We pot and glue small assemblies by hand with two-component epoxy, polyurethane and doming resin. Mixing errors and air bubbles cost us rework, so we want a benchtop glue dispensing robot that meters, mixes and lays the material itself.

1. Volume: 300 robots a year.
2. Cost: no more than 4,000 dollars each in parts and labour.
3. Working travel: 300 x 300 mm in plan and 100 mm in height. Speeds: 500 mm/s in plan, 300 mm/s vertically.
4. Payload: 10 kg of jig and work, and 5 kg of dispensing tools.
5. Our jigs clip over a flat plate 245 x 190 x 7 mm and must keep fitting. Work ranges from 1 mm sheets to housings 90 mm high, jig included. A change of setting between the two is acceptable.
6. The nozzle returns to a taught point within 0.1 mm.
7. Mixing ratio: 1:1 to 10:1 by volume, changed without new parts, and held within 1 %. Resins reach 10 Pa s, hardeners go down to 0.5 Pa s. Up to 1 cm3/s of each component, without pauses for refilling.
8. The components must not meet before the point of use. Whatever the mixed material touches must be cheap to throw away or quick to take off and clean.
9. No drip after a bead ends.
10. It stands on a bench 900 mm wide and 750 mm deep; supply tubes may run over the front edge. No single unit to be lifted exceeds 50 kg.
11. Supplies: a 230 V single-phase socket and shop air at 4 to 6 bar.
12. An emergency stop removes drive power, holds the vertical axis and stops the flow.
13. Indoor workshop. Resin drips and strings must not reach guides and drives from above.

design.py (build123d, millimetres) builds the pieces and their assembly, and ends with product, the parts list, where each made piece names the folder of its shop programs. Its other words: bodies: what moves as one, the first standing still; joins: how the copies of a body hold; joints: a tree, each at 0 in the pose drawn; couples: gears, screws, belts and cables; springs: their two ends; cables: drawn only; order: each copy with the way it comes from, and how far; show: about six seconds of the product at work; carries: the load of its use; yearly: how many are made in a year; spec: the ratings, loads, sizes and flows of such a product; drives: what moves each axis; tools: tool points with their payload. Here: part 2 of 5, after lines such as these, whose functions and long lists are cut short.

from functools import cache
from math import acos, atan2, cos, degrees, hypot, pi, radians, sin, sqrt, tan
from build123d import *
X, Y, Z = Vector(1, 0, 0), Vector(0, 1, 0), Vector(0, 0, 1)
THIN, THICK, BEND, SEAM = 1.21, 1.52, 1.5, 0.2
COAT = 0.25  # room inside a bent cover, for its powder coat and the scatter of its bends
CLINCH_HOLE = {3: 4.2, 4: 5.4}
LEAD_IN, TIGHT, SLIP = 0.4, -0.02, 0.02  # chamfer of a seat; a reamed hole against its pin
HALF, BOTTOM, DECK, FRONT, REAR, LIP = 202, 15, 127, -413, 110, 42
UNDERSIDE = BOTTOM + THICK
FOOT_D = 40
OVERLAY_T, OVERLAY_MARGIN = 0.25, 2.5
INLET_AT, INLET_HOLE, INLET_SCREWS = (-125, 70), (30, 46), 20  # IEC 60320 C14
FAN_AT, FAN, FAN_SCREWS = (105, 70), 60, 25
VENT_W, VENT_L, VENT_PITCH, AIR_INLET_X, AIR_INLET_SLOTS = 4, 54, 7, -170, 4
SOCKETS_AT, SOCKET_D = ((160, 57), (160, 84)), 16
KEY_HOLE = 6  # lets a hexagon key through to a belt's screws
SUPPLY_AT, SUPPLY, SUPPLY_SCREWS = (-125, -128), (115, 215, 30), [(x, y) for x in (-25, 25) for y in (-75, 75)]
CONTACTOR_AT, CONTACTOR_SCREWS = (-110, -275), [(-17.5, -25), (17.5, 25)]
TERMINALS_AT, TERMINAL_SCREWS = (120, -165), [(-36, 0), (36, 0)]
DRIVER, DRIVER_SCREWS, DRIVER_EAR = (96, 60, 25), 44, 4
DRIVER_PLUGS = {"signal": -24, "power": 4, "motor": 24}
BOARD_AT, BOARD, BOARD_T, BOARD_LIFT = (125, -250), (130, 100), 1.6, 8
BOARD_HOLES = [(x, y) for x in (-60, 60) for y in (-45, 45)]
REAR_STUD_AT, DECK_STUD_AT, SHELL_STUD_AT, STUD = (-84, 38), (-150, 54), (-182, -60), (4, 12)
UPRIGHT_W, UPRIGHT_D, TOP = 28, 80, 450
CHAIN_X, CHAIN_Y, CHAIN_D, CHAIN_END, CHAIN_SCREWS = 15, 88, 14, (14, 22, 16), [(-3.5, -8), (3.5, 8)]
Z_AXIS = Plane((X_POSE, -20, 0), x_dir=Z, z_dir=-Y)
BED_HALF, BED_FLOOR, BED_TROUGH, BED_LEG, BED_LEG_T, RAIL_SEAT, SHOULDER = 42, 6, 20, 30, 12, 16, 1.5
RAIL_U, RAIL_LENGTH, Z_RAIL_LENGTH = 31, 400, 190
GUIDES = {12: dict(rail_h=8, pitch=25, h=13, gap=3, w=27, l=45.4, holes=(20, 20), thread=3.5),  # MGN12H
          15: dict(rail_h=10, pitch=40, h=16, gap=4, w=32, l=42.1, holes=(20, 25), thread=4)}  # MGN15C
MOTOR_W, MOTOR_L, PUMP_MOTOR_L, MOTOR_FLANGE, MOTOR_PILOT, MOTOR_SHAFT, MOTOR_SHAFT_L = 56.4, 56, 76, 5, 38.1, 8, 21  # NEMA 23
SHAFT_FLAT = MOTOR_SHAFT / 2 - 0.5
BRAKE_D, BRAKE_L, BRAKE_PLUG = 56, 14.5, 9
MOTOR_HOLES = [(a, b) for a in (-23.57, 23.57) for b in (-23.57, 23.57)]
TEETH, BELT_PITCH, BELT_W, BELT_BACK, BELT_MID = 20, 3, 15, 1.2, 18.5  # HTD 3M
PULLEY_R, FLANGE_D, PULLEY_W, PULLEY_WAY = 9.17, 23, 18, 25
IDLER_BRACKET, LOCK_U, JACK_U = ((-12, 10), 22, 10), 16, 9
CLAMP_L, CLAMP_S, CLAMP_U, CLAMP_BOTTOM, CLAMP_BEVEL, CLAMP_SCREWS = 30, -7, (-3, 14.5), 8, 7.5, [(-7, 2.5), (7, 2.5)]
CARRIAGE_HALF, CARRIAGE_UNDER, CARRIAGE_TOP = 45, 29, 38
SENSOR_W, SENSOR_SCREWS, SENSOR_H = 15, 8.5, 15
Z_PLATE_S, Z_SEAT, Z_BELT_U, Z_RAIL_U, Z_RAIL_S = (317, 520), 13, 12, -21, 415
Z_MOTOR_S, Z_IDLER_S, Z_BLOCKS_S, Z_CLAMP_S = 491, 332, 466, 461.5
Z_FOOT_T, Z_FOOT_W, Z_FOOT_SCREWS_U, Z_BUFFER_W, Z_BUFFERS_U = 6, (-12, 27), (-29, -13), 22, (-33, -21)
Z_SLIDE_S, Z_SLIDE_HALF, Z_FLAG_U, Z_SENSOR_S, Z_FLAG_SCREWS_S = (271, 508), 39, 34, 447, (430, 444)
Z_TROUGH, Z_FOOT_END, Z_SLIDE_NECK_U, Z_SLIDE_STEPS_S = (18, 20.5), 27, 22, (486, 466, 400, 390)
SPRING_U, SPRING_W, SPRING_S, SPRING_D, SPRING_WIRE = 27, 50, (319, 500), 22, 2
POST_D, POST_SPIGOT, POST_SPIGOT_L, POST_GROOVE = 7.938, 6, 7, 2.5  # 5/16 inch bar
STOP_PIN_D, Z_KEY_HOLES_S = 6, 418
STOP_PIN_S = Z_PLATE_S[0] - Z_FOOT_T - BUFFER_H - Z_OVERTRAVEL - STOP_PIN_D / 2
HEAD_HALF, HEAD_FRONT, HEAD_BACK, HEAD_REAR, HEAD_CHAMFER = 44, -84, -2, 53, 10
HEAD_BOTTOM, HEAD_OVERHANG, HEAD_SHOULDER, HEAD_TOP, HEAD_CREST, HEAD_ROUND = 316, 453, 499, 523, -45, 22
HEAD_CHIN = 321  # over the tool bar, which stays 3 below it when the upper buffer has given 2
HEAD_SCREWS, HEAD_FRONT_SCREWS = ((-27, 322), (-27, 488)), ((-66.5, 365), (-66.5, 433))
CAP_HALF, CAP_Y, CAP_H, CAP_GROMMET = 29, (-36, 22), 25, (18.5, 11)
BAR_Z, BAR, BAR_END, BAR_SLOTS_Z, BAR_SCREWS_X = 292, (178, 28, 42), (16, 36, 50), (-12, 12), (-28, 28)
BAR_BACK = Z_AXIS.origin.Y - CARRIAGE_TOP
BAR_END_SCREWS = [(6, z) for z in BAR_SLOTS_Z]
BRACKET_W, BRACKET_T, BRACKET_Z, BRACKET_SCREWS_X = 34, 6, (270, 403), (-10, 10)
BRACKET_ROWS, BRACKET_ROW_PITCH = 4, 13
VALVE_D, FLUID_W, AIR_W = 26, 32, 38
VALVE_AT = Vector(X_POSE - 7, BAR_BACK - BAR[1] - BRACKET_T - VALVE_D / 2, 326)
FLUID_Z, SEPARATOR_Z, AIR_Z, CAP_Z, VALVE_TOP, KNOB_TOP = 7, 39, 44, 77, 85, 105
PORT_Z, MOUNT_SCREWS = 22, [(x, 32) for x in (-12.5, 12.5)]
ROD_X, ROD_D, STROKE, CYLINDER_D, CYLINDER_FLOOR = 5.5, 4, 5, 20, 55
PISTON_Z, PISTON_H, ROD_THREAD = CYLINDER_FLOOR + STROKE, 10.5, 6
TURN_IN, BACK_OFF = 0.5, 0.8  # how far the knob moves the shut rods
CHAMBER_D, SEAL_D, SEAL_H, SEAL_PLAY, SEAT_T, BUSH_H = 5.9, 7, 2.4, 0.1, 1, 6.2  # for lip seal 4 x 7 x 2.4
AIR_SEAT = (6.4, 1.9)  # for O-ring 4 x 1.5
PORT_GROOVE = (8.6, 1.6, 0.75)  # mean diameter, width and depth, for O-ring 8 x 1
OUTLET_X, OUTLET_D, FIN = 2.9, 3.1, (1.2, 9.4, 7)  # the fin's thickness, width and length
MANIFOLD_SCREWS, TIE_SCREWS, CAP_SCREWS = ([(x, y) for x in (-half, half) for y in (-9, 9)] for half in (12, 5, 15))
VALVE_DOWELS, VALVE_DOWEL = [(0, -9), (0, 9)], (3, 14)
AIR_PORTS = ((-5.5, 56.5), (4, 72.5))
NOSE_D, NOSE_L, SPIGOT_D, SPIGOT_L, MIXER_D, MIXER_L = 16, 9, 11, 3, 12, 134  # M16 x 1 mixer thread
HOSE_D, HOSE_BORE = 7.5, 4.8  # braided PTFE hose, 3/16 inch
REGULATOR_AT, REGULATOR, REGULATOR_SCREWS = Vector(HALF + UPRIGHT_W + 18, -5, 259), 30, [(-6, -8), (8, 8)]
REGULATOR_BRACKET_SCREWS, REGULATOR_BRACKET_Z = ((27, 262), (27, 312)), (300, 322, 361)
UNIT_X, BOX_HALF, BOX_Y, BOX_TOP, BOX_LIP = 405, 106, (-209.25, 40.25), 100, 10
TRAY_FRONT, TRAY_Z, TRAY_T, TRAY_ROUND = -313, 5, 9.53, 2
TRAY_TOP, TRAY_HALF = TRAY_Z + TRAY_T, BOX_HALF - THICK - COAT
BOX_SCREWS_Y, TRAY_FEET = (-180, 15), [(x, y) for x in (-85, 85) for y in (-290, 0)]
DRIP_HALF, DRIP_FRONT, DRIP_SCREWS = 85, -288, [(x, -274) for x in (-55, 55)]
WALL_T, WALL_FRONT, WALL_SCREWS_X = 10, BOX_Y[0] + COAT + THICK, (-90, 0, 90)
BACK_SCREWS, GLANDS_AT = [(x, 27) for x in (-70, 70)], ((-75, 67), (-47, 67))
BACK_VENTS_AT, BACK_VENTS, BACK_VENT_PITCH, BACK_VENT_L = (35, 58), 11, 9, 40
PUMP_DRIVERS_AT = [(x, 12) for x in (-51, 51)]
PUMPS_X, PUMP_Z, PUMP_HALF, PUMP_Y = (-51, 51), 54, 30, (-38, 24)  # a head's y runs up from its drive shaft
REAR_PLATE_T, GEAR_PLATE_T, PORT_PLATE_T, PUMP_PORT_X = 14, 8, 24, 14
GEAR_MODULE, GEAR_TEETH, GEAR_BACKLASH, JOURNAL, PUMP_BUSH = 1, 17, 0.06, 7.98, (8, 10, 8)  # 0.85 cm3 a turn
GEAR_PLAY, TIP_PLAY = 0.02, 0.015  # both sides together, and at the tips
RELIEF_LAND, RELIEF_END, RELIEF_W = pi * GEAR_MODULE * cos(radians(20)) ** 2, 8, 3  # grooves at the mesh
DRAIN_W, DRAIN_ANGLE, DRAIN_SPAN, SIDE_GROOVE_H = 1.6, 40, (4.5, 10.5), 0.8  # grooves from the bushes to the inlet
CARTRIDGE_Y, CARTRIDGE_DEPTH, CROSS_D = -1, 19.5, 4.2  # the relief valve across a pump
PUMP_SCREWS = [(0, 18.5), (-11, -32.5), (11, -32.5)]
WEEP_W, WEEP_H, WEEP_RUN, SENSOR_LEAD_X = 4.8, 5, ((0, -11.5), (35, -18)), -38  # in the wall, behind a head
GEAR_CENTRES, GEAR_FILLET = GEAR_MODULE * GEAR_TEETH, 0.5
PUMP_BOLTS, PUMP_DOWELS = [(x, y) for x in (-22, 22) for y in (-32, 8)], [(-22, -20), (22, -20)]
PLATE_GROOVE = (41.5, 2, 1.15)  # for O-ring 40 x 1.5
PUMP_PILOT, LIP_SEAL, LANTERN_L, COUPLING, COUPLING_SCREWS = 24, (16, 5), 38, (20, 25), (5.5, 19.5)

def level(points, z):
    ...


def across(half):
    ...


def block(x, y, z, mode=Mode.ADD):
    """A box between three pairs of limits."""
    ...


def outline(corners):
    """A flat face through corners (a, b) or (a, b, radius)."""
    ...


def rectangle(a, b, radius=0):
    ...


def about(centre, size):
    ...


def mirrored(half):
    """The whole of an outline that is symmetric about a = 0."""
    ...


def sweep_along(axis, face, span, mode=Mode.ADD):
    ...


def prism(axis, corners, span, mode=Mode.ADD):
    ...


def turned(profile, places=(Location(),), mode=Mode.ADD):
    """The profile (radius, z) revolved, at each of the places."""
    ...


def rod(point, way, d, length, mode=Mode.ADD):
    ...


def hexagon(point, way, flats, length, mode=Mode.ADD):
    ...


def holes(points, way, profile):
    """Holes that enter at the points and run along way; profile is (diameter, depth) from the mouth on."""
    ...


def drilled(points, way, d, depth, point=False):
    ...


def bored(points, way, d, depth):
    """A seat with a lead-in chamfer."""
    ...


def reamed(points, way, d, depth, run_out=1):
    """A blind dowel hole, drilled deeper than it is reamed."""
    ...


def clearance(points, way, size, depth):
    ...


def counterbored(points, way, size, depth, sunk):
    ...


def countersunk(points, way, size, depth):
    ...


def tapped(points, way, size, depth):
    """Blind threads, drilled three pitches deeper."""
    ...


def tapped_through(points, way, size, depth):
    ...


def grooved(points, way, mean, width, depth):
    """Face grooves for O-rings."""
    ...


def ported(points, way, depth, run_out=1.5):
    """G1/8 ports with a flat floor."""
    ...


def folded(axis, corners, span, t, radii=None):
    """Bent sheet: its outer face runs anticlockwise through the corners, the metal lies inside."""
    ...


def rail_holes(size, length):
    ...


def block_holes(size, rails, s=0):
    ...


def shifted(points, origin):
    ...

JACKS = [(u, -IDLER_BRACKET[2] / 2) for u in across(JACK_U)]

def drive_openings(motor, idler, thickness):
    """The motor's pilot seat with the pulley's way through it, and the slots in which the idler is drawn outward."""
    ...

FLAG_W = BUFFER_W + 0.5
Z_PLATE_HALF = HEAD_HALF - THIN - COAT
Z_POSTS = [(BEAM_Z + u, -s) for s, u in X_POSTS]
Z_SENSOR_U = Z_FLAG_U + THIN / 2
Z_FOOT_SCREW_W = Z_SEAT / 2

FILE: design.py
@cache
def make_z_plate():
    # Back plate of the head, with a trough for the belt and a shoulder for the rail
    bottom, top = Z_PLATE_S
    (narrow, wide), bay = Z_TROUGH, Z_IDLER_S + 9
    with BuildPart() as plate:
        block(Z_PLATE_S, across(Z_PLATE_HALF), (0, Z_SEAT))
        block(Z_PLATE_S, (-Z_PLATE_HALF, Z_RAIL_U - 7.5), (Z_SEAT, Z_SEAT + SHOULDER))
        prism("z", [(s, Z_BELT_U + u, r) for u, s, r in mirrored([(wide, bottom, 0), (wide, bay, 8), (narrow, bay + 8, 8), (narrow, Z_MOTOR_S, 8)])[::-1]], (BED_FLOOR, Z_SEAT), Mode.SUBTRACT)
        drive_openings((Z_MOTOR_S, Z_BELT_U), (Z_IDLER_S, Z_BELT_U), Z_SEAT)
        for s, u in Z_POSTS:
            countersunk([(s, u, BED_FLOOR if u > 0 else Z_SEAT)], -Z, 4, Z_SEAT)
        tapped([(Z_RAIL_S + s, Z_RAIL_U, Z_SEAT) for s in rail_holes(15, Z_RAIL_LENGTH)], -Z, 3, 8)
        tapped_through(level(shifted(MOTOR_HOLES, (Z_MOTOR_S, Z_BELT_U)), 0), Z, 4, Z_SEAT)
        tapped_through([(Z_SENSOR_S + ds, Z_SENSOR_U, 0) for ds in across(SENSOR_SCREWS)], Z, 3, Z_SEAT)
        drilled([(Z_SENSOR_S, Z_SENSOR_U, 0)], Z, 5.5, Z_SEAT)
        reamed([(SPRING_S[1], SPRING_U, Z_SEAT)], -Z, POST_SPIGOT, POST_SPIGOT_L + 0.2)
        tapped([(bottom, u, Z_FOOT_SCREW_W) for u in Z_FOOT_SCREWS_U], X, 4, 8)
        for side in (-1, 1):
            tapped([(z, side * Z_PLATE_HALF, Z_AXIS.origin.Y - y) for y, z in HEAD_SCREWS], Y * -side, 3, 7.5)
    return plate.part


@cache
def make_z_foot():
    # Takes the Z jack screws and both Z buffers; x is u, y is w
    with BuildPart() as foot:
        prism("z", rectangle((-Z_PLATE_HALF + 2, Z_FOOT_END), Z_FOOT_W, 3), (-Z_FOOT_T, 0))
        clearance([(u, Z_FOOT_SCREW_W, 0) for u in Z_FOOT_SCREWS_U], -Z, 4, Z_FOOT_T)
        clearance([(Z_BELT_U + u, w, 0) for u, w in JACKS], -Z, 3, Z_FOOT_T)
        tapped_through([(u, Z_BUFFER_W, 0) for u in Z_BUFFERS_U], -Z, 3, Z_FOOT_T)
    return foot.part


@cache
def make_z_slide():
    """Comes out under the head cover and carries the tool bar."""
    (bottom, top), half, thickness = Z_SLIDE_S, Z_SLIDE_HALF, CARRIAGE_TOP - CARRIAGE_UNDER
    with BuildPart() as slide:
        steps = [(s, u, 8) for s, u in zip(Z_SLIDE_STEPS_S, (Z_SLIDE_NECK_U, Z_FLAG_U, Z_FLAG_U, half))]
        prism("z", [(bottom, -half, 2), (top, -half, 2), (top, Z_SLIDE_NECK_U, 2), *steps, (bottom, half, 2)], (CARRIAGE_UNDER, CARRIAGE_TOP))
        counterbored(level(block_holes(15, [Z_RAIL_U], Z_BLOCKS_S) + shifted(CLAMP_SCREWS, (Z_CLAMP_S, Z_BELT_U)), CARRIAGE_TOP), -Z, 3, thickness, 4.2)
        bored([(SPRING_S[0], SPRING_U, CARRIAGE_TOP)], -Z, POST_SPIGOT, thickness)
        bored([(STOP_PIN_S, Z_BUFFERS_U[1], CARRIAGE_TOP)], -Z, STOP_PIN_D + TIGHT, thickness)
        drilled([(Z_KEY_HOLES_S, Z_BELT_U + u, CARRIAGE_TOP) for u in across(LOCK_U)], -Z, KEY_HOLE - 0.5, thickness)  # over the idler's lock screws, near the bottom of the travel
        tapped_through([(BAR_Z, u, CARRIAGE_TOP) for u in BAR_SCREWS_X], -Z, 5, thickness)
        tapped([(s, Z_FLAG_U, FLAG_W) for s in Z_FLAG_SCREWS_S], -Y, 3, 6)
    return slide.part


def post_profile(reach):
    """Pressed in below z = 0; the spring's hook lies in the groove at reach."""
    spigot, body, (low, high) = POST_SPIGOT / 2 + 0.015, POST_D / 2, about(reach, POST_GROOVE)
    return [(0, -POST_SPIGOT_L), (spigot - 0.3, -POST_SPIGOT_L), (spigot, 0.5 - POST_SPIGOT_L), (spigot, 0), (body, 0), (body, low), (body - 1, low), (body - 1, high), (body, high),
            (body, high + 0.95), (body - 0.3, high + 1.25), (0, high + 1.25)]


@cache
def make_upper_spring_post():
    with BuildPart() as post:
        turned(post_profile(SPRING_W - Z_SEAT))
    return post.part


@cache
def make_lower_spring_post():
    with BuildPart() as post:
        turned(post_profile(SPRING_W - CARRIAGE_TOP))
    return post.part


SPRING_FITTED, SPRING_FREE, SPRING_COILS = SPRING_S[1] - SPRING_S[0] - POST_D, 133, 50


@cache
def make_z_spring():
    # Tension spring of 0.41 N/mm, wound with 6 N: its 22 N at the top and 63 N at the bottom relieve the motor, and its hooks stay under 900 MPa
    with BuildPart() as spring:
        turned(rectangle((SPRING_D / 2 - SPRING_WIRE, SPRING_D / 2), (0, SPRING_FITTED)))
    return spring.part


SHOULDER_SLOPE = atan2(HEAD_TOP - HEAD_SHOULDER, HEAD_CREST - HEAD_FRONT)
SHOULDER_PLANE = Plane((0, HEAD_FRONT, HEAD_SHOULDER), x_dir=X, z_dir=(0, -sin(SHOULDER_SLOPE), cos(SHOULDER_SLOPE)))


def under_lid(y):
    """The height of the lid's inner face on the shoulder."""
    return HEAD_SHOULDER + (y - HEAD_FRONT) * tan(SHOULDER_SLOPE) - THIN / cos(SHOULDER_SLOPE)


@cache
def make_head_side():
    front, rear = HEAD_FRONT + HEAD_CHAMFER + 1.5, HEAD_REAR - THIN
    crest = HEAD_CREST + THIN * tan(SHOULDER_SLOPE / 2)
    with BuildPart() as side:
        prism("z", [(front, HEAD_CHIN), (BAR_BACK + 3, HEAD_CHIN, 2), (BAR_BACK + 8, HEAD_BOTTOM, 2), (HEAD_BACK, HEAD_BOTTOM, 2), (HEAD_BACK, HEAD_OVERHANG, 1), (rear, HEAD_OVERHANG), (rear, HEAD_TOP - THIN, BEND), (crest, HEAD_TOP - THIN, HEAD_ROUND), (front, under_lid(front))], (0, THIN))
        clearance(level(HEAD_SCREWS + HEAD_FRONT_SCREWS, 0), Z, 3, THIN)
    return side.part


@cache
def make_head_lid():
    """Shoulder, top and back of the head cover, welded on to the two sides."""
    rise = (HEAD_CHAMFER + 1) / cos(SHOULDER_SLOPE)
    with BuildPart() as lid:
        folded("x", [(HEAD_REAR, HEAD_OVERHANG), (HEAD_REAR, HEAD_TOP), (HEAD_CREST, HEAD_TOP), (HEAD_FRONT, HEAD_SHOULDER)], across(HEAD_HALF), THIN, (BEND, HEAD_ROUND))
        for side in (-1, 1):
            corner = outline([(side * HEAD_HALF, 0), (side * HEAD_HALF, rise), (side * (HEAD_HALF - HEAD_CHAMFER - 1), 0)])
            extrude(SHOULDER_PLANE.location * corner, THIN, dir=-SHOULDER_PLANE.z_dir, mode=Mode.SUBTRACT)
        prism("z", rectangle(across(CAP_HALF - 4), (CAP_Y[0] + 4, 0), 3), (HEAD_TOP - THIN, HEAD_TOP), Mode.SUBTRACT)
    return lid.part


@cache
def make_head_cap():
    """A hood on the lid, through which the valve's air lines leave the head."""
    (front, rear), corner = CAP_Y, BEND + THIN
    with BuildPart() as cap:
        folded("y", [(CAP_HALF, 0), (CAP_HALF, CAP_H), (-CAP_HALF, CAP_H), (-CAP_HALF, 0)], (front + corner + 0.2, rear - corner - 0.2), THIN)
        folded("x", [(rear, 0), (rear, CAP_H), (front, CAP_H), (front, 0)], across(CAP_HALF - corner - 0.2), THIN)
        for x in ((-CAP_HALF, THIN - CAP_HALF), (CAP_HALF - THIN, CAP_HALF)):
            block(x, (front + 0.5, rear - 0.5), (0, CAP_H - corner - 1))
        drilled([(CAP_GROMMET[0], front, CAP_GROMMET[1])], Y, 12, THIN)
    return cap.part


@cache
def make_head_front():
    """The removable front, with chamfered corners; its returns lie inside the sides."""
    half, nose, knee, end = Z_PLATE_HALF, Z_PLATE_HALF - HEAD_CHAMFER, HEAD_FRONT + HEAD_CHAMFER, HEAD_FRONT + 23
    low, high, flat = under_lid(HEAD_FRONT) - SEAM, under_lid(knee - 2) - SEAM, (BEND + THIN) * tan(pi / 8) + 0.5
    with BuildPart() as front:
        folded("z", [(-half, end), (-half, knee), (-nose, HEAD_FRONT), (nose, HEAD_FRONT), (half, knee), (half, end)], (HEAD_CHIN, high), THIN)
        block(across(nose), (HEAD_FRONT, HEAD_FRONT + 3), (low, high), Mode.SUBTRACT)
        for side in (-1, 1):
            facet = Plane((side * nose, HEAD_FRONT, 0), x_dir=(side, 1, 0), z_dir=(1, -side, 0))
            wedge = outline([(-1, low), (flat, low), (HEAD_CHAMFER * sqrt(2) - flat, high), (-1, high)])
            extrude(facet.location * wedge, 2 * THIN, dir=facet.z_dir, both=True, mode=Mode.SUBTRACT)
        drilled([(-half, y, z) for y, z in HEAD_FRONT_SCREWS], X, CLINCH_HOLE[3], 2 * half)
    return front.part


def t_slot(z, mouth):
    """A slot for M4 T-nuts, as corners going up the face at y = mouth."""
    return [(mouth, z - 2.6, 0.4), (mouth + 2, z - 2.6), (mouth + 2, z - 4.6), (mouth + 7, z - 4.6, 0.5), (mouth + 7, z + 4.6, 0.5), (mouth + 2, z + 4.6), (mouth + 2, z + 2.6), (mouth, z + 2.6, 0.4)]


BAR_SECTION = [(BAR[1] / 2, BAR[2] / 2, 1.5), (BAR[1] / 2, -BAR[2] / 2, 1.5), (-BAR[1] / 2, -BAR[2] / 2, 1.5), *t_slot(BAR_SLOTS_Z[0], -BAR[1] / 2), *t_slot(BAR_SLOTS_Z[1], -BAR[1] / 2), (-BAR[1] / 2, BAR[2] / 2, 1.5)]
BAR_VOID = rectangle((-4, 10), across(6), 2)


@cache
def make_tool_bar():
    """Slotted extrusion along which valves are set."""
    length, depth, _ = BAR
    with BuildPart() as bar:
        prism("x", BAR_SECTION, across(length / 2))
        prism("x", BAR_VOID, across(length / 2), Mode.SUBTRACT)
        counterbored([(x, -depth / 2, 0) for x in BAR_SCREWS_X], Y, 5, depth, 5.2)
        for side in (-1, 1):
            tapped([(side * length / 2, y, z) for y, z in BAR_END_SCREWS], X * -side, 4, 10)
    return bar.part


@cache
def make_bar_end():
    length, depth, height = BAR_END
    with BuildPart() as end:
        prism("z", rectangle(across(height / 2), across(depth / 2), 1.5), (0, length))
        counterbored([(z, y, length) for y, z in BAR_END_SCREWS], -Z, 4, length, 4.2)
    return end.part


BRACKET_SCREWS = [(x, BAR_Z + z) for x in BRACKET_SCREWS_X for z in BAR_SLOTS_Z]


@cache
def make_valve_bracket():
    """The valve stands in its lowest row, for flat work. The top row adds 39, and hanging the bracket by its lower screws in the upper slot 24 more: the tip then rises 102 over the table, and all of Z's travel is free."""
    with BuildPart() as bracket:
        prism("z", rectangle(across(BRACKET_W / 2), BRACKET_Z, 1.5), (0, BRACKET_T))
        countersunk(level(BRACKET_SCREWS, BRACKET_T), -Z, 4, BRACKET_T)
        tapped_through([(x, VALVE_AT.Z + z + BRACKET_ROW_PITCH * row, 0) for x, z in MOUNT_SCREWS for row in range(BRACKET_ROWS)], Z, 3, BRACKET_T)
    return bracket.part


@cache
def make_regulator_bracket():
    """An angle on the right upright; its tapered flange carries the regulator."""
    face, bottom = REGULATOR_AT.Y + REGULATOR / 2, REGULATOR_AT.Z - REGULATOR / 2
    knee, foot, top = REGULATOR_BRACKET_Z
    with BuildPart() as bracket:
        folded("z", [(0, face + 24), (0, face), (10, face)], (bottom, foot), THICK)
        prism("y", [(8, bottom), (36, bottom, 3), (36, knee, 10), (21, top, 2), (5, top, 2), (5, foot), (8, foot)], (face, face + THICK))
        clearance([(0, y, z) for y, z in REGULATOR_BRACKET_SCREWS], X, 3, THICK)
        clearance([(REGULATOR_AT.X - HALF - UPRIGHT_W + x, face, REGULATOR_AT.Z + z) for x, z in REGULATOR_SCREWS], Y, 3, THICK)
    return bracket.part


# ---------------------------------------------------------------- valve

RODS = [(x, 0) for x in across(ROD_X)]
ROD_BORE = ROD_D + 0.3


def valve_block(width, z):
    prism("z", rectangle(across(width / 2), across(VALVE_D / 2), 1), z)


NOSE_FACE = -NOSE_L - SPIGOT_L
FIN_TIP, OUTLET_TOP = NOSE_FACE - FIN[2], 2.5
NOSE = [(0, FIN_TIP), (FIN[1] / 2, FIN_TIP), (FIN[1] / 2, NOSE_FACE), (SPIGOT_D / 2 - 0.3, NOSE_FACE), (SPIGOT_D / 2, NOSE_FACE + 0.3), (SPIGOT_D / 2, -NOSE_L), (NOSE_D / 2 - 0.8, -NOSE_L), (NOSE_D / 2, 0.8 - NOSE_L),
        (NOSE_D / 2, -2), (NOSE_D / 2 - 0.8, -2), (NOSE_D / 2 - 0.8, -0.5), (NOSE_D / 2 + 0.5, -0.5), (NOSE_D / 2 + 0.5, 0), (0, 0)]
OUTLETS = [(x, 0) for x in across(OUTLET_X)]


@cache
def make_manifold():
    """Leads the two components side by side through the threaded nose; its fin keeps them apart as far as the mixer's first element. It comes off for cleaning by four screws of its own."""
    with BuildPart() as manifold:
        valve_block(FLUID_W, (0, FLUID_Z))
        turned(NOSE)
        for side in (-1, 1):
            block((side * FIN[0] / 2, side * SPIGOT_D), across(SPIGOT_D), (FIN_TIP, NOSE_FACE), Mode.SUBTRACT)
        # The fin's shoulders fill the mixer's bell, down to its bore
        prism("x", mirrored([(SPIGOT_D / 2 - 0.05, NOSE_FACE + 0.5), (SPIGOT_D / 2 - 0.05, NUT_LIP + 1), (FIN[1] / 2, NUT_LIP)]), across(FIN[0] / 2))
        drilled(level(RODS, FLUID_Z), -Z, CHAMBER_D, FLUID_Z - 1)
        grooved(level(RODS, FLUID_Z), -Z, *PORT_GROOVE)
        drilled(level(OUTLETS, NOSE_FACE), Z, OUTLET_D, OUTLET_TOP - NOSE_FACE, point=True)
        counterbored(level(MANIFOLD_SCREWS, 0), Z, 3, FLUID_Z, 3.2)
    return manifold.part


@cache
def make_fluid_body():
    """One chamber for each component, between two lip seals; a guide bush backs the upper one, and a seat washer the lower."""
    height = SEPARATOR_Z - FLUID_Z
    with BuildPart() as body:
        valve_block(FLUID_W, (FLUID_Z, SEPARATOR_Z))
        drilled(level(RODS, SEPARATOR_Z), -Z, CHAMBER_D, height)
        bored(level(RODS, SEPARATOR_Z), -Z, SEAL_D, BUSH_H + SEAL_H + SEAL_PLAY)
        bored(level(RODS, FLUID_Z), Z, SEAL_D, SEAT_T + SEAL_H + SEAL_PLAY)
        for side in (-1, 1):
            ported([(side * FLUID_W / 2, 0, PORT_Z)], X * -side, 6, run_out=2.5)
        counterbored(level(TIE_SCREWS, FLUID_Z), Z, 3, height, 3.2)
        tapped(level(MANIFOLD_SCREWS, FLUID_Z), Z, 3, 7)
        reamed(level(VALVE_DOWELS, SEPARATOR_Z), -Z, VALVE_DOWEL[0] + SLIP, 5)
        clearance([(x, -VALVE_D / 2, z) for x, z in MOUNT_SCREWS], Y, 3, VALVE_D)
    return body.part


@cache
def make_separator():
    """Keeps air and resin apart, and its dowels line the two bodies up; a leak on either side shows at its weep hole."""
    with BuildPart() as plate:
        valve_block(AIR_W, (SEPARATOR_Z, AIR_Z))
        drilled(level(RODS, SEPARATOR_Z), Z, ROD_BORE, AIR_Z - SEPARATOR_Z)
        clearance(level(TIE_SCREWS, SEPARATOR_Z), Z, 3, AIR_Z - SEPARATOR_Z)
        bored(level(VALVE_DOWELS, AIR_Z), -Z, VALVE_DOWEL[0] + TIGHT, AIR_Z - SEPARATOR_Z)
        for side in (-1, 1):
            drilled([(side * AIR_W / 2, 0, (SEPARATOR_Z + AIR_Z) / 2)], X * -side, 2, AIR_W / 2 - ROD_X)
    return plate.part


CAP_SEAL = (23.8, 1.15)  # for O-ring 20 x 1.5


@cache
def make_air_body():
    with BuildPart() as body:
        valve_block(AIR_W, (AIR_Z, CAP_Z))
        holes([(0, 0, CAP_Z)], -Z, [(CAP_SEAL[0], 0), CAP_SEAL, (CYLINDER_D + 2 * LEAD_IN, CAP_SEAL[1]), (CYLINDER_D, CAP_SEAL[1] + LEAD_IN), (CYLINDER_D, CAP_Z - CYLINDER_FLOOR)])
        holes(level(RODS, AIR_Z), Z, [(AIR_SEAT[0], 0), AIR_SEAT, (ROD_BORE, AIR_SEAT[1]), (ROD_BORE, CYLINDER_FLOOR - AIR_Z)])
        tapped(level(TIE_SCREWS, AIR_Z), Z, 3, 7)
        reamed(level(VALVE_DOWELS, AIR_Z), Z, VALVE_DOWEL[0] + SLIP, 5)
        tapped(level(CAP_SCREWS, CAP_Z), -Z, 3, 6)
        holes([(AIR_W / 2, y, z) for y, z in AIR_PORTS], -X, [(5, 0), (5, 4), (4.2, 4), (4.2, 5.5), (1.5, 5.5), (1.5, 13)])
    return body.part


CAP_STOP = PISTON_Z + PISTON_H + BACK_OFF


@cache
def make_air_cap():
    """Its boss stops the piston while the rods' heads still fill their seals, however far the knob is backed out."""
    with BuildPart() as cap:
        valve_block(AIR_W, (CAP_Z, VALVE_TOP))
        rod((0, 0, CAP_Z), -Z, CYLINDER_D - 0.06, 3)
        rod((0, 0, CAP_Z), -Z, 10, CAP_Z - CAP_STOP)
        tapped_through([(0, 0, VALVE_TOP)], -Z, 5, VALVE_TOP - CAP_STOP)
        counterbored(level(CAP_SCREWS, VALVE_TOP), -Z, 3, VALVE_TOP - CAP_Z, 3.2)
    return cap.part


PISTON_R, PISTON_GROOVE = CYLINDER_D / 2 - 0.04, (8.8, 5, 7)  # radius and span, for O-ring 17 x 1.5
PISTON = [(0, 0), (8.2, 0), (8.2, 2.6), (PISTON_R - 0.3, 2.6), (PISTON_R, 2.9), (PISTON_R, PISTON_GROOVE[1]), PISTON_GROOVE[:2], PISTON_GROOVE[::2], (PISTON_R, PISTON_GROOVE[2]),
          (PISTON_R, PISTON_H - 0.3), (PISTON_R - 0.3, PISTON_H), (0, PISTON_H)]


@cache
def make_piston():
    # Drives both rods; double-acting
    with BuildPart() as piston:
        turned(PISTON)
        tapped(level(RODS, 0), Z, 3, ROD_THREAD + 1)
    return piston.part


ROD_TIP, ROD_NECK, ROD_NECK_D, ROD_TOP, ROD_RELIEF = FLUID_Z, (11.2, 18.2), 2, PISTON_Z + ROD_THREAD, (2.2, 1.5)
ROD_CONE, TOMMY_D, TOMMY_Z = (ROD_D - ROD_NECK_D) / 2 / tan(radians(30)), 1.6, PISTON_Z - 2.5
VALVE_ROD = [(0, ROD_TIP), (ROD_D / 2 - 0.2, ROD_TIP), (ROD_D / 2, ROD_TIP + 0.5), (ROD_D / 2, ROD_NECK[0]), (ROD_NECK_D / 2, ROD_NECK[0] + ROD_CONE), (ROD_NECK_D / 2, ROD_NECK[1] - ROD_CONE), (ROD_D / 2, ROD_NECK[1]),
             (ROD_D / 2, PISTON_Z), (ROD_RELIEF[0] / 2, PISTON_Z), (ROD_RELIEF[0] / 2, PISTON_Z + ROD_RELIEF[1]), (1.5, PISTON_Z + ROD_RELIEF[1]), (1.5, ROD_TOP - 0.4), (1.1, ROD_TOP), (0, ROD_TOP)]


@cache
def make_valve_rod():
    # Its head shuts the lower seal, 1.4 past the lip; pushed down, its neck leaves a gap of 1 all round, and on the way back it sucks the drip in.
    # A pin in its cross hole draws its shoulder up to the piston, so both rods stand equally long
    with BuildPart() as needle:
        turned(VALVE_ROD)
        drilled([(0, -ROD_D / 2, TOMMY_Z)], Y, TOMMY_D, ROD_D)
    return needle.part


BUSH_BORE, BUSH_R = ROD_D + 0.1, SEAL_D / 2 - 0.02


@cache
def make_rod_bush():
    # Guides a rod above its seal
    with BuildPart() as bush:
        turned(rectangle((BUSH_BORE / 2, BUSH_R), (0, BUSH_H)))
    return bush.part


@cache
def make_seat_washer():
    # Backs the lower seal to within 0.05 of the rod, and leads the returning head into it
    with BuildPart() as washer:
        turned(rectangle((BUSH_BORE / 2, BUSH_R), (0, SEAT_T)))
    return washer.part


KNOB_D, KNOB_RELIEF, WASHER_T, JAM_NUT_H = 15, 1.5, 1, 5
KNOB_Z = VALVE_TOP + WASHER_T + JAM_NUT_H + TURN_IN
STROKE_SCREW = [(0, PISTON_Z + PISTON_H), (1.9, PISTON_Z + PISTON_H), (2.5, PISTON_Z + PISTON_H + 0.6), (2.5, KNOB_Z - KNOB_RELIEF), (1.9, KNOB_Z - KNOB_RELIEF), (1.9, KNOB_Z), (KNOB_D / 2 - 0.5, KNOB_Z), (KNOB_D / 2, KNOB_Z + 0.5), (KNOB_D / 2, KNOB_TOP - 0.5),
                (KNOB_D / 2 - 0.5, KNOB_TOP), (0, KNOB_TOP)]


@cache
def make_stroke_screw():
    """Limits the piston's return, and so sets the suck-back from 11 to 28 mm3 a side; turned in, its knob meets the jam nut while the valve still shuts."""
    with BuildPart() as screw:
        turned(STROKE_SCREW)
    return screw.part


@cache
def make_jam_nut():
    """Round and knurled, as wide as the knob."""
    with BuildPart() as nut:
        rod((0, 0, 0), Z, KNOB_D, JAM_NUT_H)
        chamfer(nut.edges().filter_by(GeomType.CIRCLE), 0.3)
        tapped_through([(0, 0, JAM_NUT_H)], -Z, 5, JAM_NUT_H)
    return nut.part


NUT_D, NUT_Z, NUT_LIP = 20, (-16, -2), -NOSE_L - 5


@cache
def make_mixer_nut():
    bottom, top = NUT_Z
    with BuildPart() as nut:
        turned([(MIXER_D / 2 + 0.15, bottom), (NUT_D / 2 - 0.5, bottom), (NUT_D / 2, bottom + 0.5), (NUT_D / 2, top - 0.5), (NUT_D / 2 - 0.5, top), (NOSE_D / 2, top), (NOSE_D / 2, -NOSE_L - 1),
                (NOSE_D / 2 - 0.5, -NOSE_L - 1), (NOSE_D / 2 - 0.5, NUT_LIP), (MIXER_D / 2 + 0.15, NUT_LIP)])
    return nut.part


# ---------------------------------------------------------------- pump unit

WALL_SCREWS = [(x, WALL_FRONT + WALL_T / 2) for x in WALL_SCREWS_X]
PUMP_DRIVER_FEET = [(x + dx, y - DRIVER[1] / 2) for x, y in PUMP_DRIVERS_AT for dx in across(DRIVER_SCREWS)]
BOX_SCREW_Z = TRAY_Z + 4.5
BACK_Y = BOX_Y[1] - COAT - THICK
SHAFTS = [(0, 0), (0, -GEAR_CENTRES)]
MESH = (0, -GEAR_CENTRES / 2)
PUMP_PORTS = [(x, MESH[1]) for x in across(PUMP_PORT_X)]

@cache
def make_pump_tray():
    with BuildPart() as tray:
        prism("z", mirrored([(TRAY_HALF, TRAY_FRONT, 14), (TRAY_HALF, BACK_Y, 4)]), (TRAY_Z, TRAY_TOP))
        fillet(tray.edges().group_by(Axis.Z)[-1], TRAY_ROUND)
        clearance(level(WALL_SCREWS, TRAY_Z), Z, 5, TRAY_T)
        tapped_through(level(BACK_SCREWS, TRAY_Z), Z, 4, TRAY_T)
        tapped_through(level(PUMP_DRIVER_FEET + DRIP_SCREWS, TRAY_Z), Z, 3, TRAY_T)
        for side in (-1, 1):
            tapped([(side * TRAY_HALF, y, BOX_SCREW_Z) for y in BOX_SCREWS_Y], X * -side, 3, 6)
    return tray.part


@cache
def make_drip_plate():
    """Lies on the tray, under the pump heads."""
    with BuildPart() as plate:
        prism("z", rectangle(across(DRIP_HALF), (DRIP_FRONT, WALL_FRONT - SEAM), 2), (0, THIN))
        clearance(level(DRIP_SCREWS, 0), Z, 3, THIN)
    return plate.part


WEEPS = [[(x - a * x / abs(x), PUMP_Z + b) for a, b in WEEP_RUN] for x in PUMPS_X]


def slots(runs, width):
    """Slots, each between two points."""
    with BuildSketch(mode=Mode.PRIVATE) as sketch:
        for start, end in runs:
            SlotCenterPoint((Vector(start) + Vector(end)) / 2, end, width)
    return sketch.sketch


@cache
def make_pump_wall():
    """The front of the pump box: the heads bolt on outside, the lanterns inside; y is the height above the bench. What passes a shaft seal runs out of a groove on to the drip plate."""
    with BuildPart() as wall:
        prism("z", mirrored([(TRAY_HALF - 0.5, TRAY_TOP), (TRAY_HALF - 0.5, BOX_TOP - THICK - 2, 2)]), (-WALL_T, 0))
        for x in PUMPS_X:
            bored([(x, PUMP_Z, 0)], -Z, PUMP_PILOT, WALL_T)
            tapped_through(level(shifted(PUMP_BOLTS, (x, PUMP_Z)), 0), -Z, 5, WALL_T)
            tapped_through(level(shifted(MOTOR_HOLES, (x, PUMP_Z)), 0), -Z, 4, WALL_T)
            clearance([(x + SENSOR_LEAD_X, PUMP_Z + MESH[1], 0)], -Z, 4, WALL_T)
        extrude(slots(WEEPS, WEEP_W), WEEP_H, dir=-Z, mode=Mode.SUBTRACT)
        tapped([(x, TRAY_TOP, -WALL_T / 2) for x in WALL_SCREWS_X], Y, 5, 9)
    return wall.part


@cache
def make_pump_back():
    # Closes the pump box; takes the link cables and lets the drivers' heat out
    with BuildPart() as back:
        folded("x", [(BACK_Y - 18, TRAY_TOP), (BACK_Y, TRAY_TOP), (BACK_Y, BOX_TOP - THICK - 2)], across(TRAY_HALF - 0.5), THICK)
        clearance(level(BACK_SCREWS, TRAY_TOP), Z, 4, THICK)
        drilled([(x, BACK_Y, z) for x, z in GLANDS_AT], -Y, 12.2, THICK)
        with BuildSketch(Plane.XZ.offset(-BACK_Y)):
            with Locations(BACK_VENTS_AT), GridLocations(BACK_VENT_PITCH, 0, BACK_VENTS, 1):
                SlotOverall(BACK_VENT_L, VENT_W, rotation=90)
        extrude(amount=THICK, mode=Mode.SUBTRACT)
    return back.part


@cache
def make_pump_cover():
    (front, rear), corner, hem = BOX_Y, BEND + THICK, TRAY_Z + 0.5
    with BuildPart() as cover:
        folded("y", [(BOX_HALF, hem), (BOX_HALF, BOX_TOP), (-BOX_HALF, BOX_TOP), (-BOX_HALF, hem)], (front + corner + 0.2, rear - corner - 0.2), THICK)
        folded("x", [(rear, BOX_TOP - BOX_LIP), (rear, BOX_TOP), (front, BOX_TOP), (front, BOX_TOP - BOX_LIP)], across(BOX_HALF - corner - 0.2), THICK)
        for x in ((-BOX_HALF, THICK - BOX_HALF), (BOX_HALF - THICK, BOX_HALF)):
            block(x, BOX_Y, (hem, BOX_TOP - corner - 1.5))
        clearance([(-BOX_HALF, y, BOX_SCREW_Z) for y in BOX_SCREWS_Y], X, 3, 2 * BOX_HALF)
    return cover.part


@cache
def make_lantern():
    # Centres the motor on the pump's shaft, and its nose backs the shaft seal; the coupling is tightened through its window, which also drains it
    nose = WALL_T - 2 - SEAM
    with BuildPart() as lantern:
        prism("z", rectangle(across(MOTOR_W / 2), across(MOTOR_W / 2), 3), (-LANTERN_L, 0))
        rod((0, 0, 0), Z, PUMP_PILOT - 0.04, nose)
        holes([(0, 0, -LANTERN_L)], Z, [(MOTOR_PILOT + 0.1 + 2 * LEAD_IN, 0), (MOTOR_PILOT + 0.1, LEAD_IN), (MOTOR_PILOT + 0.1, 2.5), (28, 2.5), (28, LANTERN_L - 2.5), (12, LANTERN_L - 2.5), (12, LANTERN_L + nose)])
        clearance(level(MOTOR_HOLES, 0), -Z, 4, LANTERN_L)
        drilled([(0, MOTOR_W / 2, -14)], -Y, 16, MOTOR_W)
        drilled([(0, -PUMP_PILOT / 2, nose - 2.2)], Y, 2.5, PUMP_PILOT / 2)  # weep hole
    return lantern.part


def pump_plate(thickness):
    prism("z", rectangle(across(PUMP_HALF), PUMP_Y, 2), (0, thickness))


RELIEFS = [((side * RELIEF_LAND / 2, side * RELIEF_END), about(MESH[1], RELIEF_W)) for side in (-1, 1)]
DRAINS = [[(r * sin(radians(DRAIN_ANGLE)), y + way * r * cos(radians(DRAIN_ANGLE))) for r in DRAIN_SPAN] for (_, y), way in zip(SHAFTS, (-1, 1))]


def side_grooves():
    """In both side plates: two grooves relieve the liquid that the mesh traps, and two more keep bushes and shaft seal at the inlet's pressure."""
    with BuildSketch(mode=Mode.PRIVATE) as sketch:
        for x, y in RELIEFS:
            add(outline(rectangle(sorted(x), y, DRAIN_W / 2)))
        add(slots(DRAINS, DRAIN_W))
    return sketch.sketch


@cache
def make_pump_rear_plate():
    """Three screws from behind hold the head together, so that it is tested and changed as one."""
    with BuildPart() as plate:
        pump_plate(REAR_PLATE_T)
        rod((0, 0, 0), -Z, PUMP_PILOT - 0.04, 2)
        bored(level(SHAFTS, REAR_PLATE_T), -Z, PUMP_BUSH[1], PUMP_BUSH[2] + GEAR_FILLET)
        bored([(0, 0, -2)], Z, *LIP_SEAL)
        drilled([(0, 0, 0)], Z, 8.6, REAR_PLATE_T)
        grooved([(*MESH, REAR_PLATE_T)], -Z, *PLATE_GROOVE)
        sweep_along("z", side_grooves(), (REAR_PLATE_T - SIDE_GROOVE_H, REAR_PLATE_T), Mode.SUBTRACT)
        counterbored(level(PUMP_SCREWS, 0), Z, 4, REAR_PLATE_T, 4.2)
        clearance(level(PUMP_BOLTS, 0), Z, 5, REAR_PLATE_T)
        bored(level(PUMP_DOWELS, REAR_PLATE_T), -Z, 4 + SLIP, REAR_PLATE_T)
    return plate.part


GEAR_TIP = GEAR_MODULE * (GEAR_TEETH + 2) / 2
GEAR_BORE = 2 * (GEAR_TIP + TIP_PLAY)


def gear_cavity(bore):
    with BuildSketch(mode=Mode.PRIVATE) as sketch:
        with Locations(*SHAFTS):
            Circle(bore / 2)
        with Locations(MESH):
            SlotCenterToCenter(2 * PUMP_PORT_X, 8)
    return sketch.sketch


@cache
def make_pump_gear_plate():
    """The gears run in its two ground bores; the cross slot is the inlet at +x and the outlet at -x. Its ground thickness sets their side play."""
    with BuildPart() as plate:
        pump_plate(GEAR_PLATE_T)
        extrude(gear_cavity(GEAR_BORE), GEAR_PLATE_T, dir=Z, mode=Mode.SUBTRACT)
        clearance(level(PUMP_BOLTS, 0), Z, 5, GEAR_PLATE_T)
        clearance(level(PUMP_SCREWS, 0), Z, 4, GEAR_PLATE_T)
        bored(level(PUMP_DOWELS, GEAR_PLATE_T), -Z, 4 + TIGHT, GEAR_PLATE_T)
    return plate.part


CARTRIDGE_AT = (PUMP_HALF, CARTRIDGE_Y, PORT_PLATE_T / 2)


@cache
def make_pump_port_plate():
    """Supply and return are at +x, feed and pressure sensor at -x; the relief valve shuts a cross drilling from outlet to inlet."""
    with BuildPart() as plate:
        pump_plate(PORT_PLATE_T)
        bored(level(SHAFTS, 0), Z, PUMP_BUSH[1], PUMP_BUSH[2] + GEAR_FILLET)
        grooved([(*MESH, 0)], Z, *PLATE_GROOVE)
        sweep_along("z", side_grooves(), (0, SIDE_GROOVE_H), Mode.SUBTRACT)
        reamed(level(PUMP_DOWELS, 0), Z, 4 + SLIP, 7)
        tapped(level(PUMP_SCREWS, 0), Z, 4, 8.5)
        counterbored(level(PUMP_BOLTS, PORT_PLATE_T), -Z, 5, PORT_PLATE_T, 5.2)
        ported(level(PUMP_PORTS, PORT_PLATE_T), -Z, 7)
        drilled(level(PUMP_PORTS, 0), Z, 5.2, PORT_PLATE_T)
        top = [(x, PUMP_Y[1], PORT_PLATE_T / 2) for x, _ in PUMP_PORTS]
        ported(top, -Y, 7)
        drilled(top, -Y, HOSE_BORE, PUMP_Y[1] + GEAR_CENTRES / 2)
        ported([CARTRIDGE_AT], -X, 7)
        holes([CARTRIDGE_AT], -X, [(7, 0), (7, CARTRIDGE_DEPTH), (CROSS_D, CARTRIDGE_DEPTH), (CROSS_D, PUMP_HALF + PUMP_PORT_X)])
    return plate.part


def gear_outline():
    """Involute teeth of 20 degrees, one of them on +x."""
    pitch = GEAR_CENTRES / 2
    base, root = pitch * cos(radians(20)), pitch - 1.25 * GEAR_MODULE
    involute = lambda r: tan(acos(base / r)) - acos(base / r)
    half = lambda r: (pi * GEAR_MODULE / 2 - GEAR_BACKLASH) / (2 * pitch) + involute(pitch) - involute(r)
    polar = lambda r, a: (r * cos(a), r * sin(a))
    flank = [base + (GEAR_TIP - base) * k / 2 for k in range(3)]
    with BuildSketch(mode=Mode.PRIVATE) as sketch:
        with BuildLine():
            for k in range(GEAR_TEETH):
                a, step = 2 * pi * k / GEAR_TEETH, 2 * pi / GEAR_TEETH
                for side in (-1, 1):
                    Line(polar(root, a + side * half(base)), polar(base, a + side * half(base)))
                    ThreePointArc(*[polar(r, a + side * half(r)) for r in flank])
                ThreePointArc(*[polar(GEAR_TIP, a + f * half(GEAR_TIP)) for f in (-1, 0, 1)])
                ThreePointArc(polar(root, a + half(base)), polar(root, a + step / 2), polar(root, a + step - half(base)))
        make_face()
    return sketch.sketch


GEAR_FACES = (GEAR_PLAY / 2, GEAR_PLATE_T - GEAR_PLAY / 2)
DRIVE_SHAFT_END, SHAFT_END, FLAT_L = -REAR_PLATE_T - WALL_T - 14, -PUMP_BUSH[2], 11


def pump_gear(tail, flat=0):
    nose, r, (back, front) = GEAR_PLATE_T + PUMP_BUSH[2], JOURNAL / 2, GEAR_FACES
    with BuildPart() as gear:
        turned([(0, tail), (r - 0.5, tail), (r, tail + 0.5), (r, back, GEAR_FILLET), (r + 1, back), (r + 1, front), (r, front, GEAR_FILLET), (r, nose - 0.5), (r - 0.5, nose), (0, nose)])
        sweep_along("z", gear_outline(), GEAR_FACES)
        if flat:
            block((-JOURNAL, -SHAFT_FLAT), across(JOURNAL), (tail, tail + flat), Mode.SUBTRACT)
    return gear.part


@cache
def make_drive_gear():
    # Cut on its shaft, hardened and ground
    return pump_gear(DRIVE_SHAFT_END, FLAT_L)


@cache
def make_driven_gear():
    return pump_gear(SHAFT_END)


@cache
def make_motion_board():
    # Step and direction for five drivers, home and pressure inputs, stop chain, valve and brake outputs, screen and USB
    with BuildPart() as board:
        prism("z", rectangle(across(BOARD[0] / 2), across(BOARD[1] / 2)), (0, BOARD_T))
        drilled(level(BOARD_HOLES, 0), Z, 3.2, BOARD_T)
    return board.part


# ---------------------------------------------------------------- standard parts

CAP, BUTTON, SUNK, GRUB = "Cap screw", "Button screw", "Countersunk screw", "Set screw"
SPRING_WASHER = (3.1, 5.6, 1)
STANDARD = {CAP: "ISO4762", BUTTON: "ISO7380", SUNK: "ISO10642", GRUB: "ISO4026"}


@cache
def make_screw(kind, size, length):
    r, tip = size / 2, [(0, -length), (0.39 * size, -length), (size / 2, 0.12 * size - length)]
    with BuildPart() as screw:
        if kind == CAP:
            head, top, key = {3: 2.75, 4: 3.5, 5: 4.25, 6: 5}[size], size, {3: 2.5, 4: 3, 5: 4, 6: 5}[size]
            turned(tip + [(r, 0), (head, 0), (head, 0.9 * top), (0.9 * head, top), (0, top)])
        elif kind == BUTTON:
            head, top, key = 0.95 * size, 0.55 * size, {3: 2, 4: 2.5, 5: 3}[size]
            turned(tip + [(r, 0), (head, 0), (head, 0.15 * top), (0.8 * head, 0.62 * top, 0.6 * size), (0.42 * size, top), (0, top)])
        elif kind == SUNK:
            top, key = 0, {4: 2.5, 5: 3}[size]
            turned(tip + [(r, -0.62 * size), (1.12 * size, 0), (0, 0)])
        else:
            top, key = 0, size / 2
            turned(tip + [(r, 0), (0, 0)])
        hexagon((0, 0, top), -Z, key, 0.4 * size, Mode.SUBTRACT)
    return screw.part


@cache
def make_ring(bore, outside, height):
    """Washers, bushes and the rings of a bearing."""
    with BuildPart() as ring:
        turned(rectangle((bore / 2, outside / 2), (0, height)))
    return ring.part


@cache
def make_nut(size, flats, height):
    with BuildPart() as nut:
        hexagon((0, 0, 0), Z, flats, height)
        drilled([(0, 0, 0)], Z, size, height)
    return nut.part


@cache
def make_dowel(d, length):
    with BuildPart() as pin:
        turned([(0, 0), (0.4 * d, 0), (d / 2, d / 10), (d / 2, length - d / 10), (0.4 * d, length), (0, length)])
    return pin.part


@cache
def make_o_ring(bore, cord):
    with BuildPart() as ring:
        Torus((bore + cord) / 2, cord / 2)
    return ring.part


@cache
def make_rod_seal():
    inner, outer, lip = ROD_D / 2, SEAL_D / 2, SEAL_H - 0.6
    with BuildPart() as seal:
        turned([(inner + 0.05, 0), (outer - 0.05, 0), (outer + 0.03, lip), (outer - 0.1, SEAL_H), (outer - 0.45, SEAL_H), (outer - 0.5, 0.9),
                (inner + 0.5, 0.9), (inner + 0.45, SEAL_H), (inner + 0.1, SEAL_H), (inner - 0.03, lip)])
    return seal.part


@cache
def make_clinch_nut():
    with BuildPart() as nut:
        turned([(1.5, -0.9), (2.1, -0.9), (2.1, 0), (3.15, 0), (3.15, 1.5), (1.5, 1.5)])
    return nut.part


@cache
def make_earth_stud():
    with BuildPart() as stud:
        rod((0, 0, 0), Z, *STUD)
    return stud.part


@cache
def make_spacer(size, length):
    """Hexagon spacer with a male thread below z = 0 and a female one on top."""
    with BuildPart() as spacer:
        hexagon((0, 0, 0), Z, {3: 5.5, 4: 7}[size], length)
        rod((0, 0, 0), -Z, size, 6)
        drilled([(0, 0, length)], -Z, size, 6.5)
    return spacer.part


@cache
def make_foot():
    with BuildPart() as foot:
        turned([(0, -UNDERSIDE), (FOOT_D / 2 - 2, -UNDERSIDE, 2), (FOOT_D / 2, 0), (4, 0), (4, 11), (0, 11)])
    return foot.part


@cache
def make_tray_foot():
    with BuildPart() as foot:
        turned([(0, -TRAY_Z), (8.4, -TRAY_Z), (10, 0), (0, 0)])
    return foot.part


@cache
def make_buffer(d, height):
    with BuildPart() as buffer:
        turned([(0, -5), (1.5, -5), (1.5, 0), (d / 2, 0), (d / 2, height, 1), (0, height)])
    return buffer.part


@cache
def make_grommet(hole, bore):
    """Seated in thin sheet that lies below z = 0."""
    with BuildPart() as grommet:
        turned([(bore / 2, -THIN - 1), (hole / 2 + 1, -THIN - 1), (hole / 2 + 1, -THIN), (hole / 2, -THIN), (hole / 2, 0), (hole / 2 + 1, 0), (hole / 2 + 1, 1.5, 0.7), (bore / 2, 1.5)])
    return grommet.part


@cache
def make_t_nut():
    with BuildPart() as nut:
        block(across(15), across(4.4), (-4.6, 0))
        tapped_through([(x, 0, 0) for x in BRACKET_SCREWS_X], -Z, 4, 4.6)
    return nut.part


# ---------------------------------------------------------------- bought drive parts

def rail_section(size, play=0):
    r, h = size / 2 + play, GUIDES[size]["rail_h"] + play
    return mirrored([(r, 0), (r, h - 4), (r - 1, h - 3.2), (r - 1, h - 2.4), (r, h - 1.6), (r, h)])


@cache
def make_rail(size, length):
    height = GUIDES[size]["rail_h"]
    with BuildPart() as rail:
        prism("x", rail_section(size), across(length / 2))
        holes([(s, 0, height) for s in rail_holes(size, length)], -Z, [(6, 0), (6, 4.5), (3.5, 4.5), (3.5, height)])
    return rail.part


def block_screws(size):
    along, over = GUIDES[size]["holes"]
    return [(s, u) for s in across(along / 2) for u in across(over / 2)]


@cache
def make_guide_block(size):
    """A steel body between two end caps with wipers."""
    guide = GUIDES[size]
    with BuildPart() as slider:
        block(across(guide["l"] / 2 - 7), across(guide["w"] / 2), (guide["gap"], guide["h"]))
        block(across(guide["l"] / 2), across(guide["w"] / 2 - 0.3), (guide["gap"], guide["h"] - 0.5))
        prism("x", rail_section(size, 0.05), across(guide["l"] / 2), Mode.SUBTRACT)
        drilled(level(block_screws(size), guide["h"]), -Z, 3, guide["thread"])
    return slider.part


MOTOR_PLUG = MOTOR_W / 2 + 5


@cache
def make_motor(length):
    """Case and stator of a NEMA 23 stepper motor; its socket faces -x."""
    half, waist = MOTOR_W / 2, MOTOR_W / 2 - 10
    with BuildPart() as motor:
        prism("z", rectangle(across(half), across(half), 4), (-MOTOR_FLANGE, 0))
        prism("z", mirrored([(waist, -half), (waist, -waist, 4), (half, -waist), (half, waist), (waist, waist, 4), (waist, half)]), (-length, -MOTOR_FLANGE))
        rod((0, 0, 0), Z, MOTOR_PILOT, 1.6)
        block((-MOTOR_PLUG, -half), across(8), about(8 - length, 8))
        drilled(level(MOTOR_HOLES, 0), -Z, 5, MOTOR_FLANGE)
        holes([(0, 0, 1.6)], -Z, [(MOTOR_SHAFT + 0.06, 0), (MOTOR_SHAFT + 0.06, 10), (34.4, 10), (34.4, length - 8), (MOTOR_SHAFT + 0.06, length - 8), (MOTOR_SHAFT + 0.06, length)])
    return motor.part


@cache
def make_rotor(length, tail=0):
    with BuildPart() as rotor:
        rod((0, 0, MOTOR_SHAFT_L), -Z, MOTOR_SHAFT, MOTOR_SHAFT_L + length - 2 + tail)
        rod((0, 0, 9.7 - length), Z, 34, length - 18.2)
        block((SHAFT_FLAT, MOTOR_SHAFT), across(MOTOR_SHAFT), (3, MOTOR_SHAFT_L), Mode.SUBTRACT)
    return rotor.part


@cache
def make_brake():
    """On the Z motor's rear shaft; springs close it and 24 V opens it."""
    with BuildPart() as brake:
        rod((0, 0, 0), -Z, BRAKE_D, BRAKE_L)
        block((-MOTOR_PLUG, -BRAKE_D / 3), about(BRAKE_PLUG, 7), about(-BRAKE_L / 2, 7))
        drilled([(0, 0, 0)], -Z, MOTOR_SHAFT + 0.06, BRAKE_L)
    return brake.part


HUB_D, SET_SCREW_W = 16, 6


@cache
def make_pulley():
    low, high = about(BELT_MID, PULLEY_W)
    with BuildPart() as pulley:
        with BuildSketch(Plane.XY.offset(low)):
            Circle(PULLEY_R)
            with PolarLocations(PULLEY_R - 0.3, TEETH):
                Circle(0.95, mode=Mode.SUBTRACT)
        extrude(amount=PULLEY_W)
        rod((0, 0, low), Z, FLANGE_D, 1)
        rod((0, 0, high), -Z, FLANGE_D, 1)
        rod((0, 0, low), -Z, HUB_D, 7)
        drilled([(0, 0, high)], -Z, MOTOR_SHAFT + 0.02, high)
        tapped_through([(HUB_D / 2, 0, SET_SCREW_W)], -X, 4, HUB_D / 2)
    return pulley.part


@cache
def make_belt(centres):
    with BuildPart() as belt:
        with BuildSketch(Plane.XY.offset(BELT_MID - BELT_W / 2)):
            SlotCenterToCenter(centres, 2 * (PULLEY_R + BELT_BACK))
            SlotCenterToCenter(centres, 2 * PULLEY_R, mode=Mode.SUBTRACT)
        extrude(amount=BELT_W)
    return belt.part


@cache
def make_home_sensor():
    with BuildPart() as sensor:
        block(across(12), across(5), (0, 3))
        block(across(3.5), across(6.7), (0, SENSOR_H))
        block(across(3.5), across(2.5), (6, SENSOR_H), Mode.SUBTRACT)
        clearance([(x, 0, 0) for x in across(SENSOR_SCREWS)], Z, 3, 3)
    return sensor.part


@cache
def make_chain_end():
    length, width, height = CHAIN_END
    with BuildPart() as end:
        block(across(length / 2), across(width / 2), (0, height))
        drilled([(-length / 2, 0, height / 2)], X, CHAIN_D + 0.4, length)
        drilled(level(CHAIN_SCREWS, 0), Z, 3, 4)
    return end.part


@cache
def make_coupling():
    d, length = COUPLING
    with BuildPart() as coupling:
        rod((0, 0, 0), Z, d, length)
        drilled([(0, 0, 0)], Z, MOTOR_SHAFT + SLIP, length)
        tapped_through([(0, d / 2, z) for z in COUPLING_SCREWS], -Y, 4, d / 2)
    return coupling.part



@cache
def make_supply():
    """Its terminal strip is the step at +y."""
    width, length, height = SUPPLY
    with BuildPart() as supply:
        block(across(width / 2), across(length / 2), (0, height))
        block(across(width / 2 - 2), (length / 2 - 14, length / 2), (height - 8, height), Mode.SUBTRACT)
        with Locations((20, -50, height)):
            Cylinder(27, 3, mode=Mode.SUBTRACT)
        drilled(level(SUPPLY_SCREWS, 0), Z, 4, 5)
    return supply.part


CONTACTOR_H, TERMINALS_H = 57, 18


@cache
def make_contactor():
    with BuildPart() as contactor:
        block(across(22.5), across(29), (0, 4))
        block(across(22.5), across(20), (4, CONTACTOR_H - 12))
        block(across(22.5), across(9), (CONTACTOR_H - 12, CONTACTOR_H))
        clearance(level(CONTACTOR_SCREWS, 0), Z, 4, 4)
    return contactor.part


@cache
def make_terminals():
    with BuildPart() as strip:
        block(across(41), across(11), (0, 6))
        block(across(30), across(11), (6, TERMINALS_H - 6))
        with Locations((0, 0, TERMINALS_H - 3)), GridLocations(11.7, 0, 6, 1):
            Box(1.5, 22, 6)
        clearance(level(TERMINAL_SCREWS, 0), Z, 3, 6)
    return strip.part


DRIVER_PLUG = (DRIVER[1] + 8, 15)  # where its terminals' mouths lie in y and z


@cache
def make_driver():
    """Mounts flat on z = 0 or on edge on y = 0."""
    length, width, height = DRIVER
    with BuildPart() as driver:
        block(across(length / 2), (0, width), (0, DRIVER_EAR))
        block(across(length / 2), (0, DRIVER_EAR), (0, height))
        block(across(length / 2 - 8), (0, width), (0, height))
        for x in DRIVER_PLUGS.values():
            block(about(x, 18), (width, DRIVER_PLUG[0]), about(DRIVER_PLUG[1], 11))
        clearance([(x, width / 2, 0) for x in across(DRIVER_SCREWS)], Z, 3, DRIVER_EAR)
        clearance([(x, 0, DRIVER_PLUG[1]) for x in across(DRIVER_SCREWS)], Y, 3, DRIVER_EAR)
    return driver.part


INLET_DEPTH = 45


@cache
def make_inlet():
    width, height = INLET_HOLE
    with BuildPart() as inlet:
        prism("z", rectangle(across(INLET_SCREWS + 5), across(height / 2 + 3), 4), (0, 2))
        block(across(width / 2 - 0.2), across(height / 2 - 0.2), (-INLET_DEPTH, 0))
        prism("z", mirrored([(12, -21), (12, -9), (7, -4)]), (-14, 2), Mode.SUBTRACT)
        for x, y in ((-7, -14), (7, -14), (0, -10)):
            block(about(x, 2), about(y, 4), (-14, -1))
        block(across(11), (-1, 6), (2, 3))  # fuse drawer
        prism("x", [(9, 2), (21, 2), (21, 6), (9, 3)], across(9))  # rocker
        clearance([(x, 0, 0) for x in across(INLET_SCREWS)], Z, 3, 2)
    return inlet.part


FAN_HOLES, FAN_T = [(x, y) for x in across(FAN_SCREWS) for y in across(FAN_SCREWS)], 15


@cache
def make_fan():
    with BuildPart() as fan:
        prism("z", rectangle(across(FAN / 2), across(FAN / 2), 4), (0, FAN_T))
        drilled([(0, 0, 0)], Z, FAN - 3, FAN_T)
        rod((0, 0, 1), Z, 25, FAN_T - 1)
        with Locations((0, 0, FAN_T - 1)):
            Box(FAN - 2, 3, 2)
        with PolarLocations(19, 7), Locations(Location((0, 0, 6.5), (35, 0, 0))):
            Box(15, 13, 1)
        clearance(level(FAN_HOLES, 0), Z, 4, FAN_T)
    return fan.part


SOCKET_DEPTH, PLUG_L = 14, 36


@cache
def make_socket():
    with BuildPart() as socket:
        turned([(0, -SOCKET_DEPTH), (SOCKET_D / 2, -SOCKET_DEPTH), (SOCKET_D / 2, 0), (9.5, 0), (9.5, 2), (7.5, 2), (7.5, 9), (0, 9)])
    return socket.part


@cache
def make_plug():
    with BuildPart() as plug:
        turned([(7.5, 2), (9.2, 2), (9.2, 12), (8, 12), (8, 26), (5, 30), (5, PLUG_L), (0, PLUG_L), (0, 9), (7.5, 9)])
    return plug.part


@cache
def make_gland():
    with BuildPart() as gland:
        turned([(3, -8), (6, -8), (6, 5.5), (8.35, 5.5), (8.35, 16), (7.9, 17), (6, 22), (3, 22)])
        hexagon((0, 0, 0), Z, 15, 3.5)
        drilled([(0, 0, 0)], Z, 6, 3.5)
    return gland.part


LUG_T, LUG_MOUTH, TOOTHED_T = 0.8, (16, 0, 2.2), 0.5


@cache
def make_earth_lug():
    with BuildPart() as lug:
        rod((0, 0, 0), Z, 8, LUG_T)
        block((0, 8), across(2), (0, LUG_T))
        rod(LUG_MOUTH, -X, 4.4, 9)
        drilled([(0, 0, 0)], Z, 4.3, LUG_T)
    return lug.part


PANEL_T, STOP_DEPTH, START_DEPTH = THICK + OVERLAY_T, 44, 28
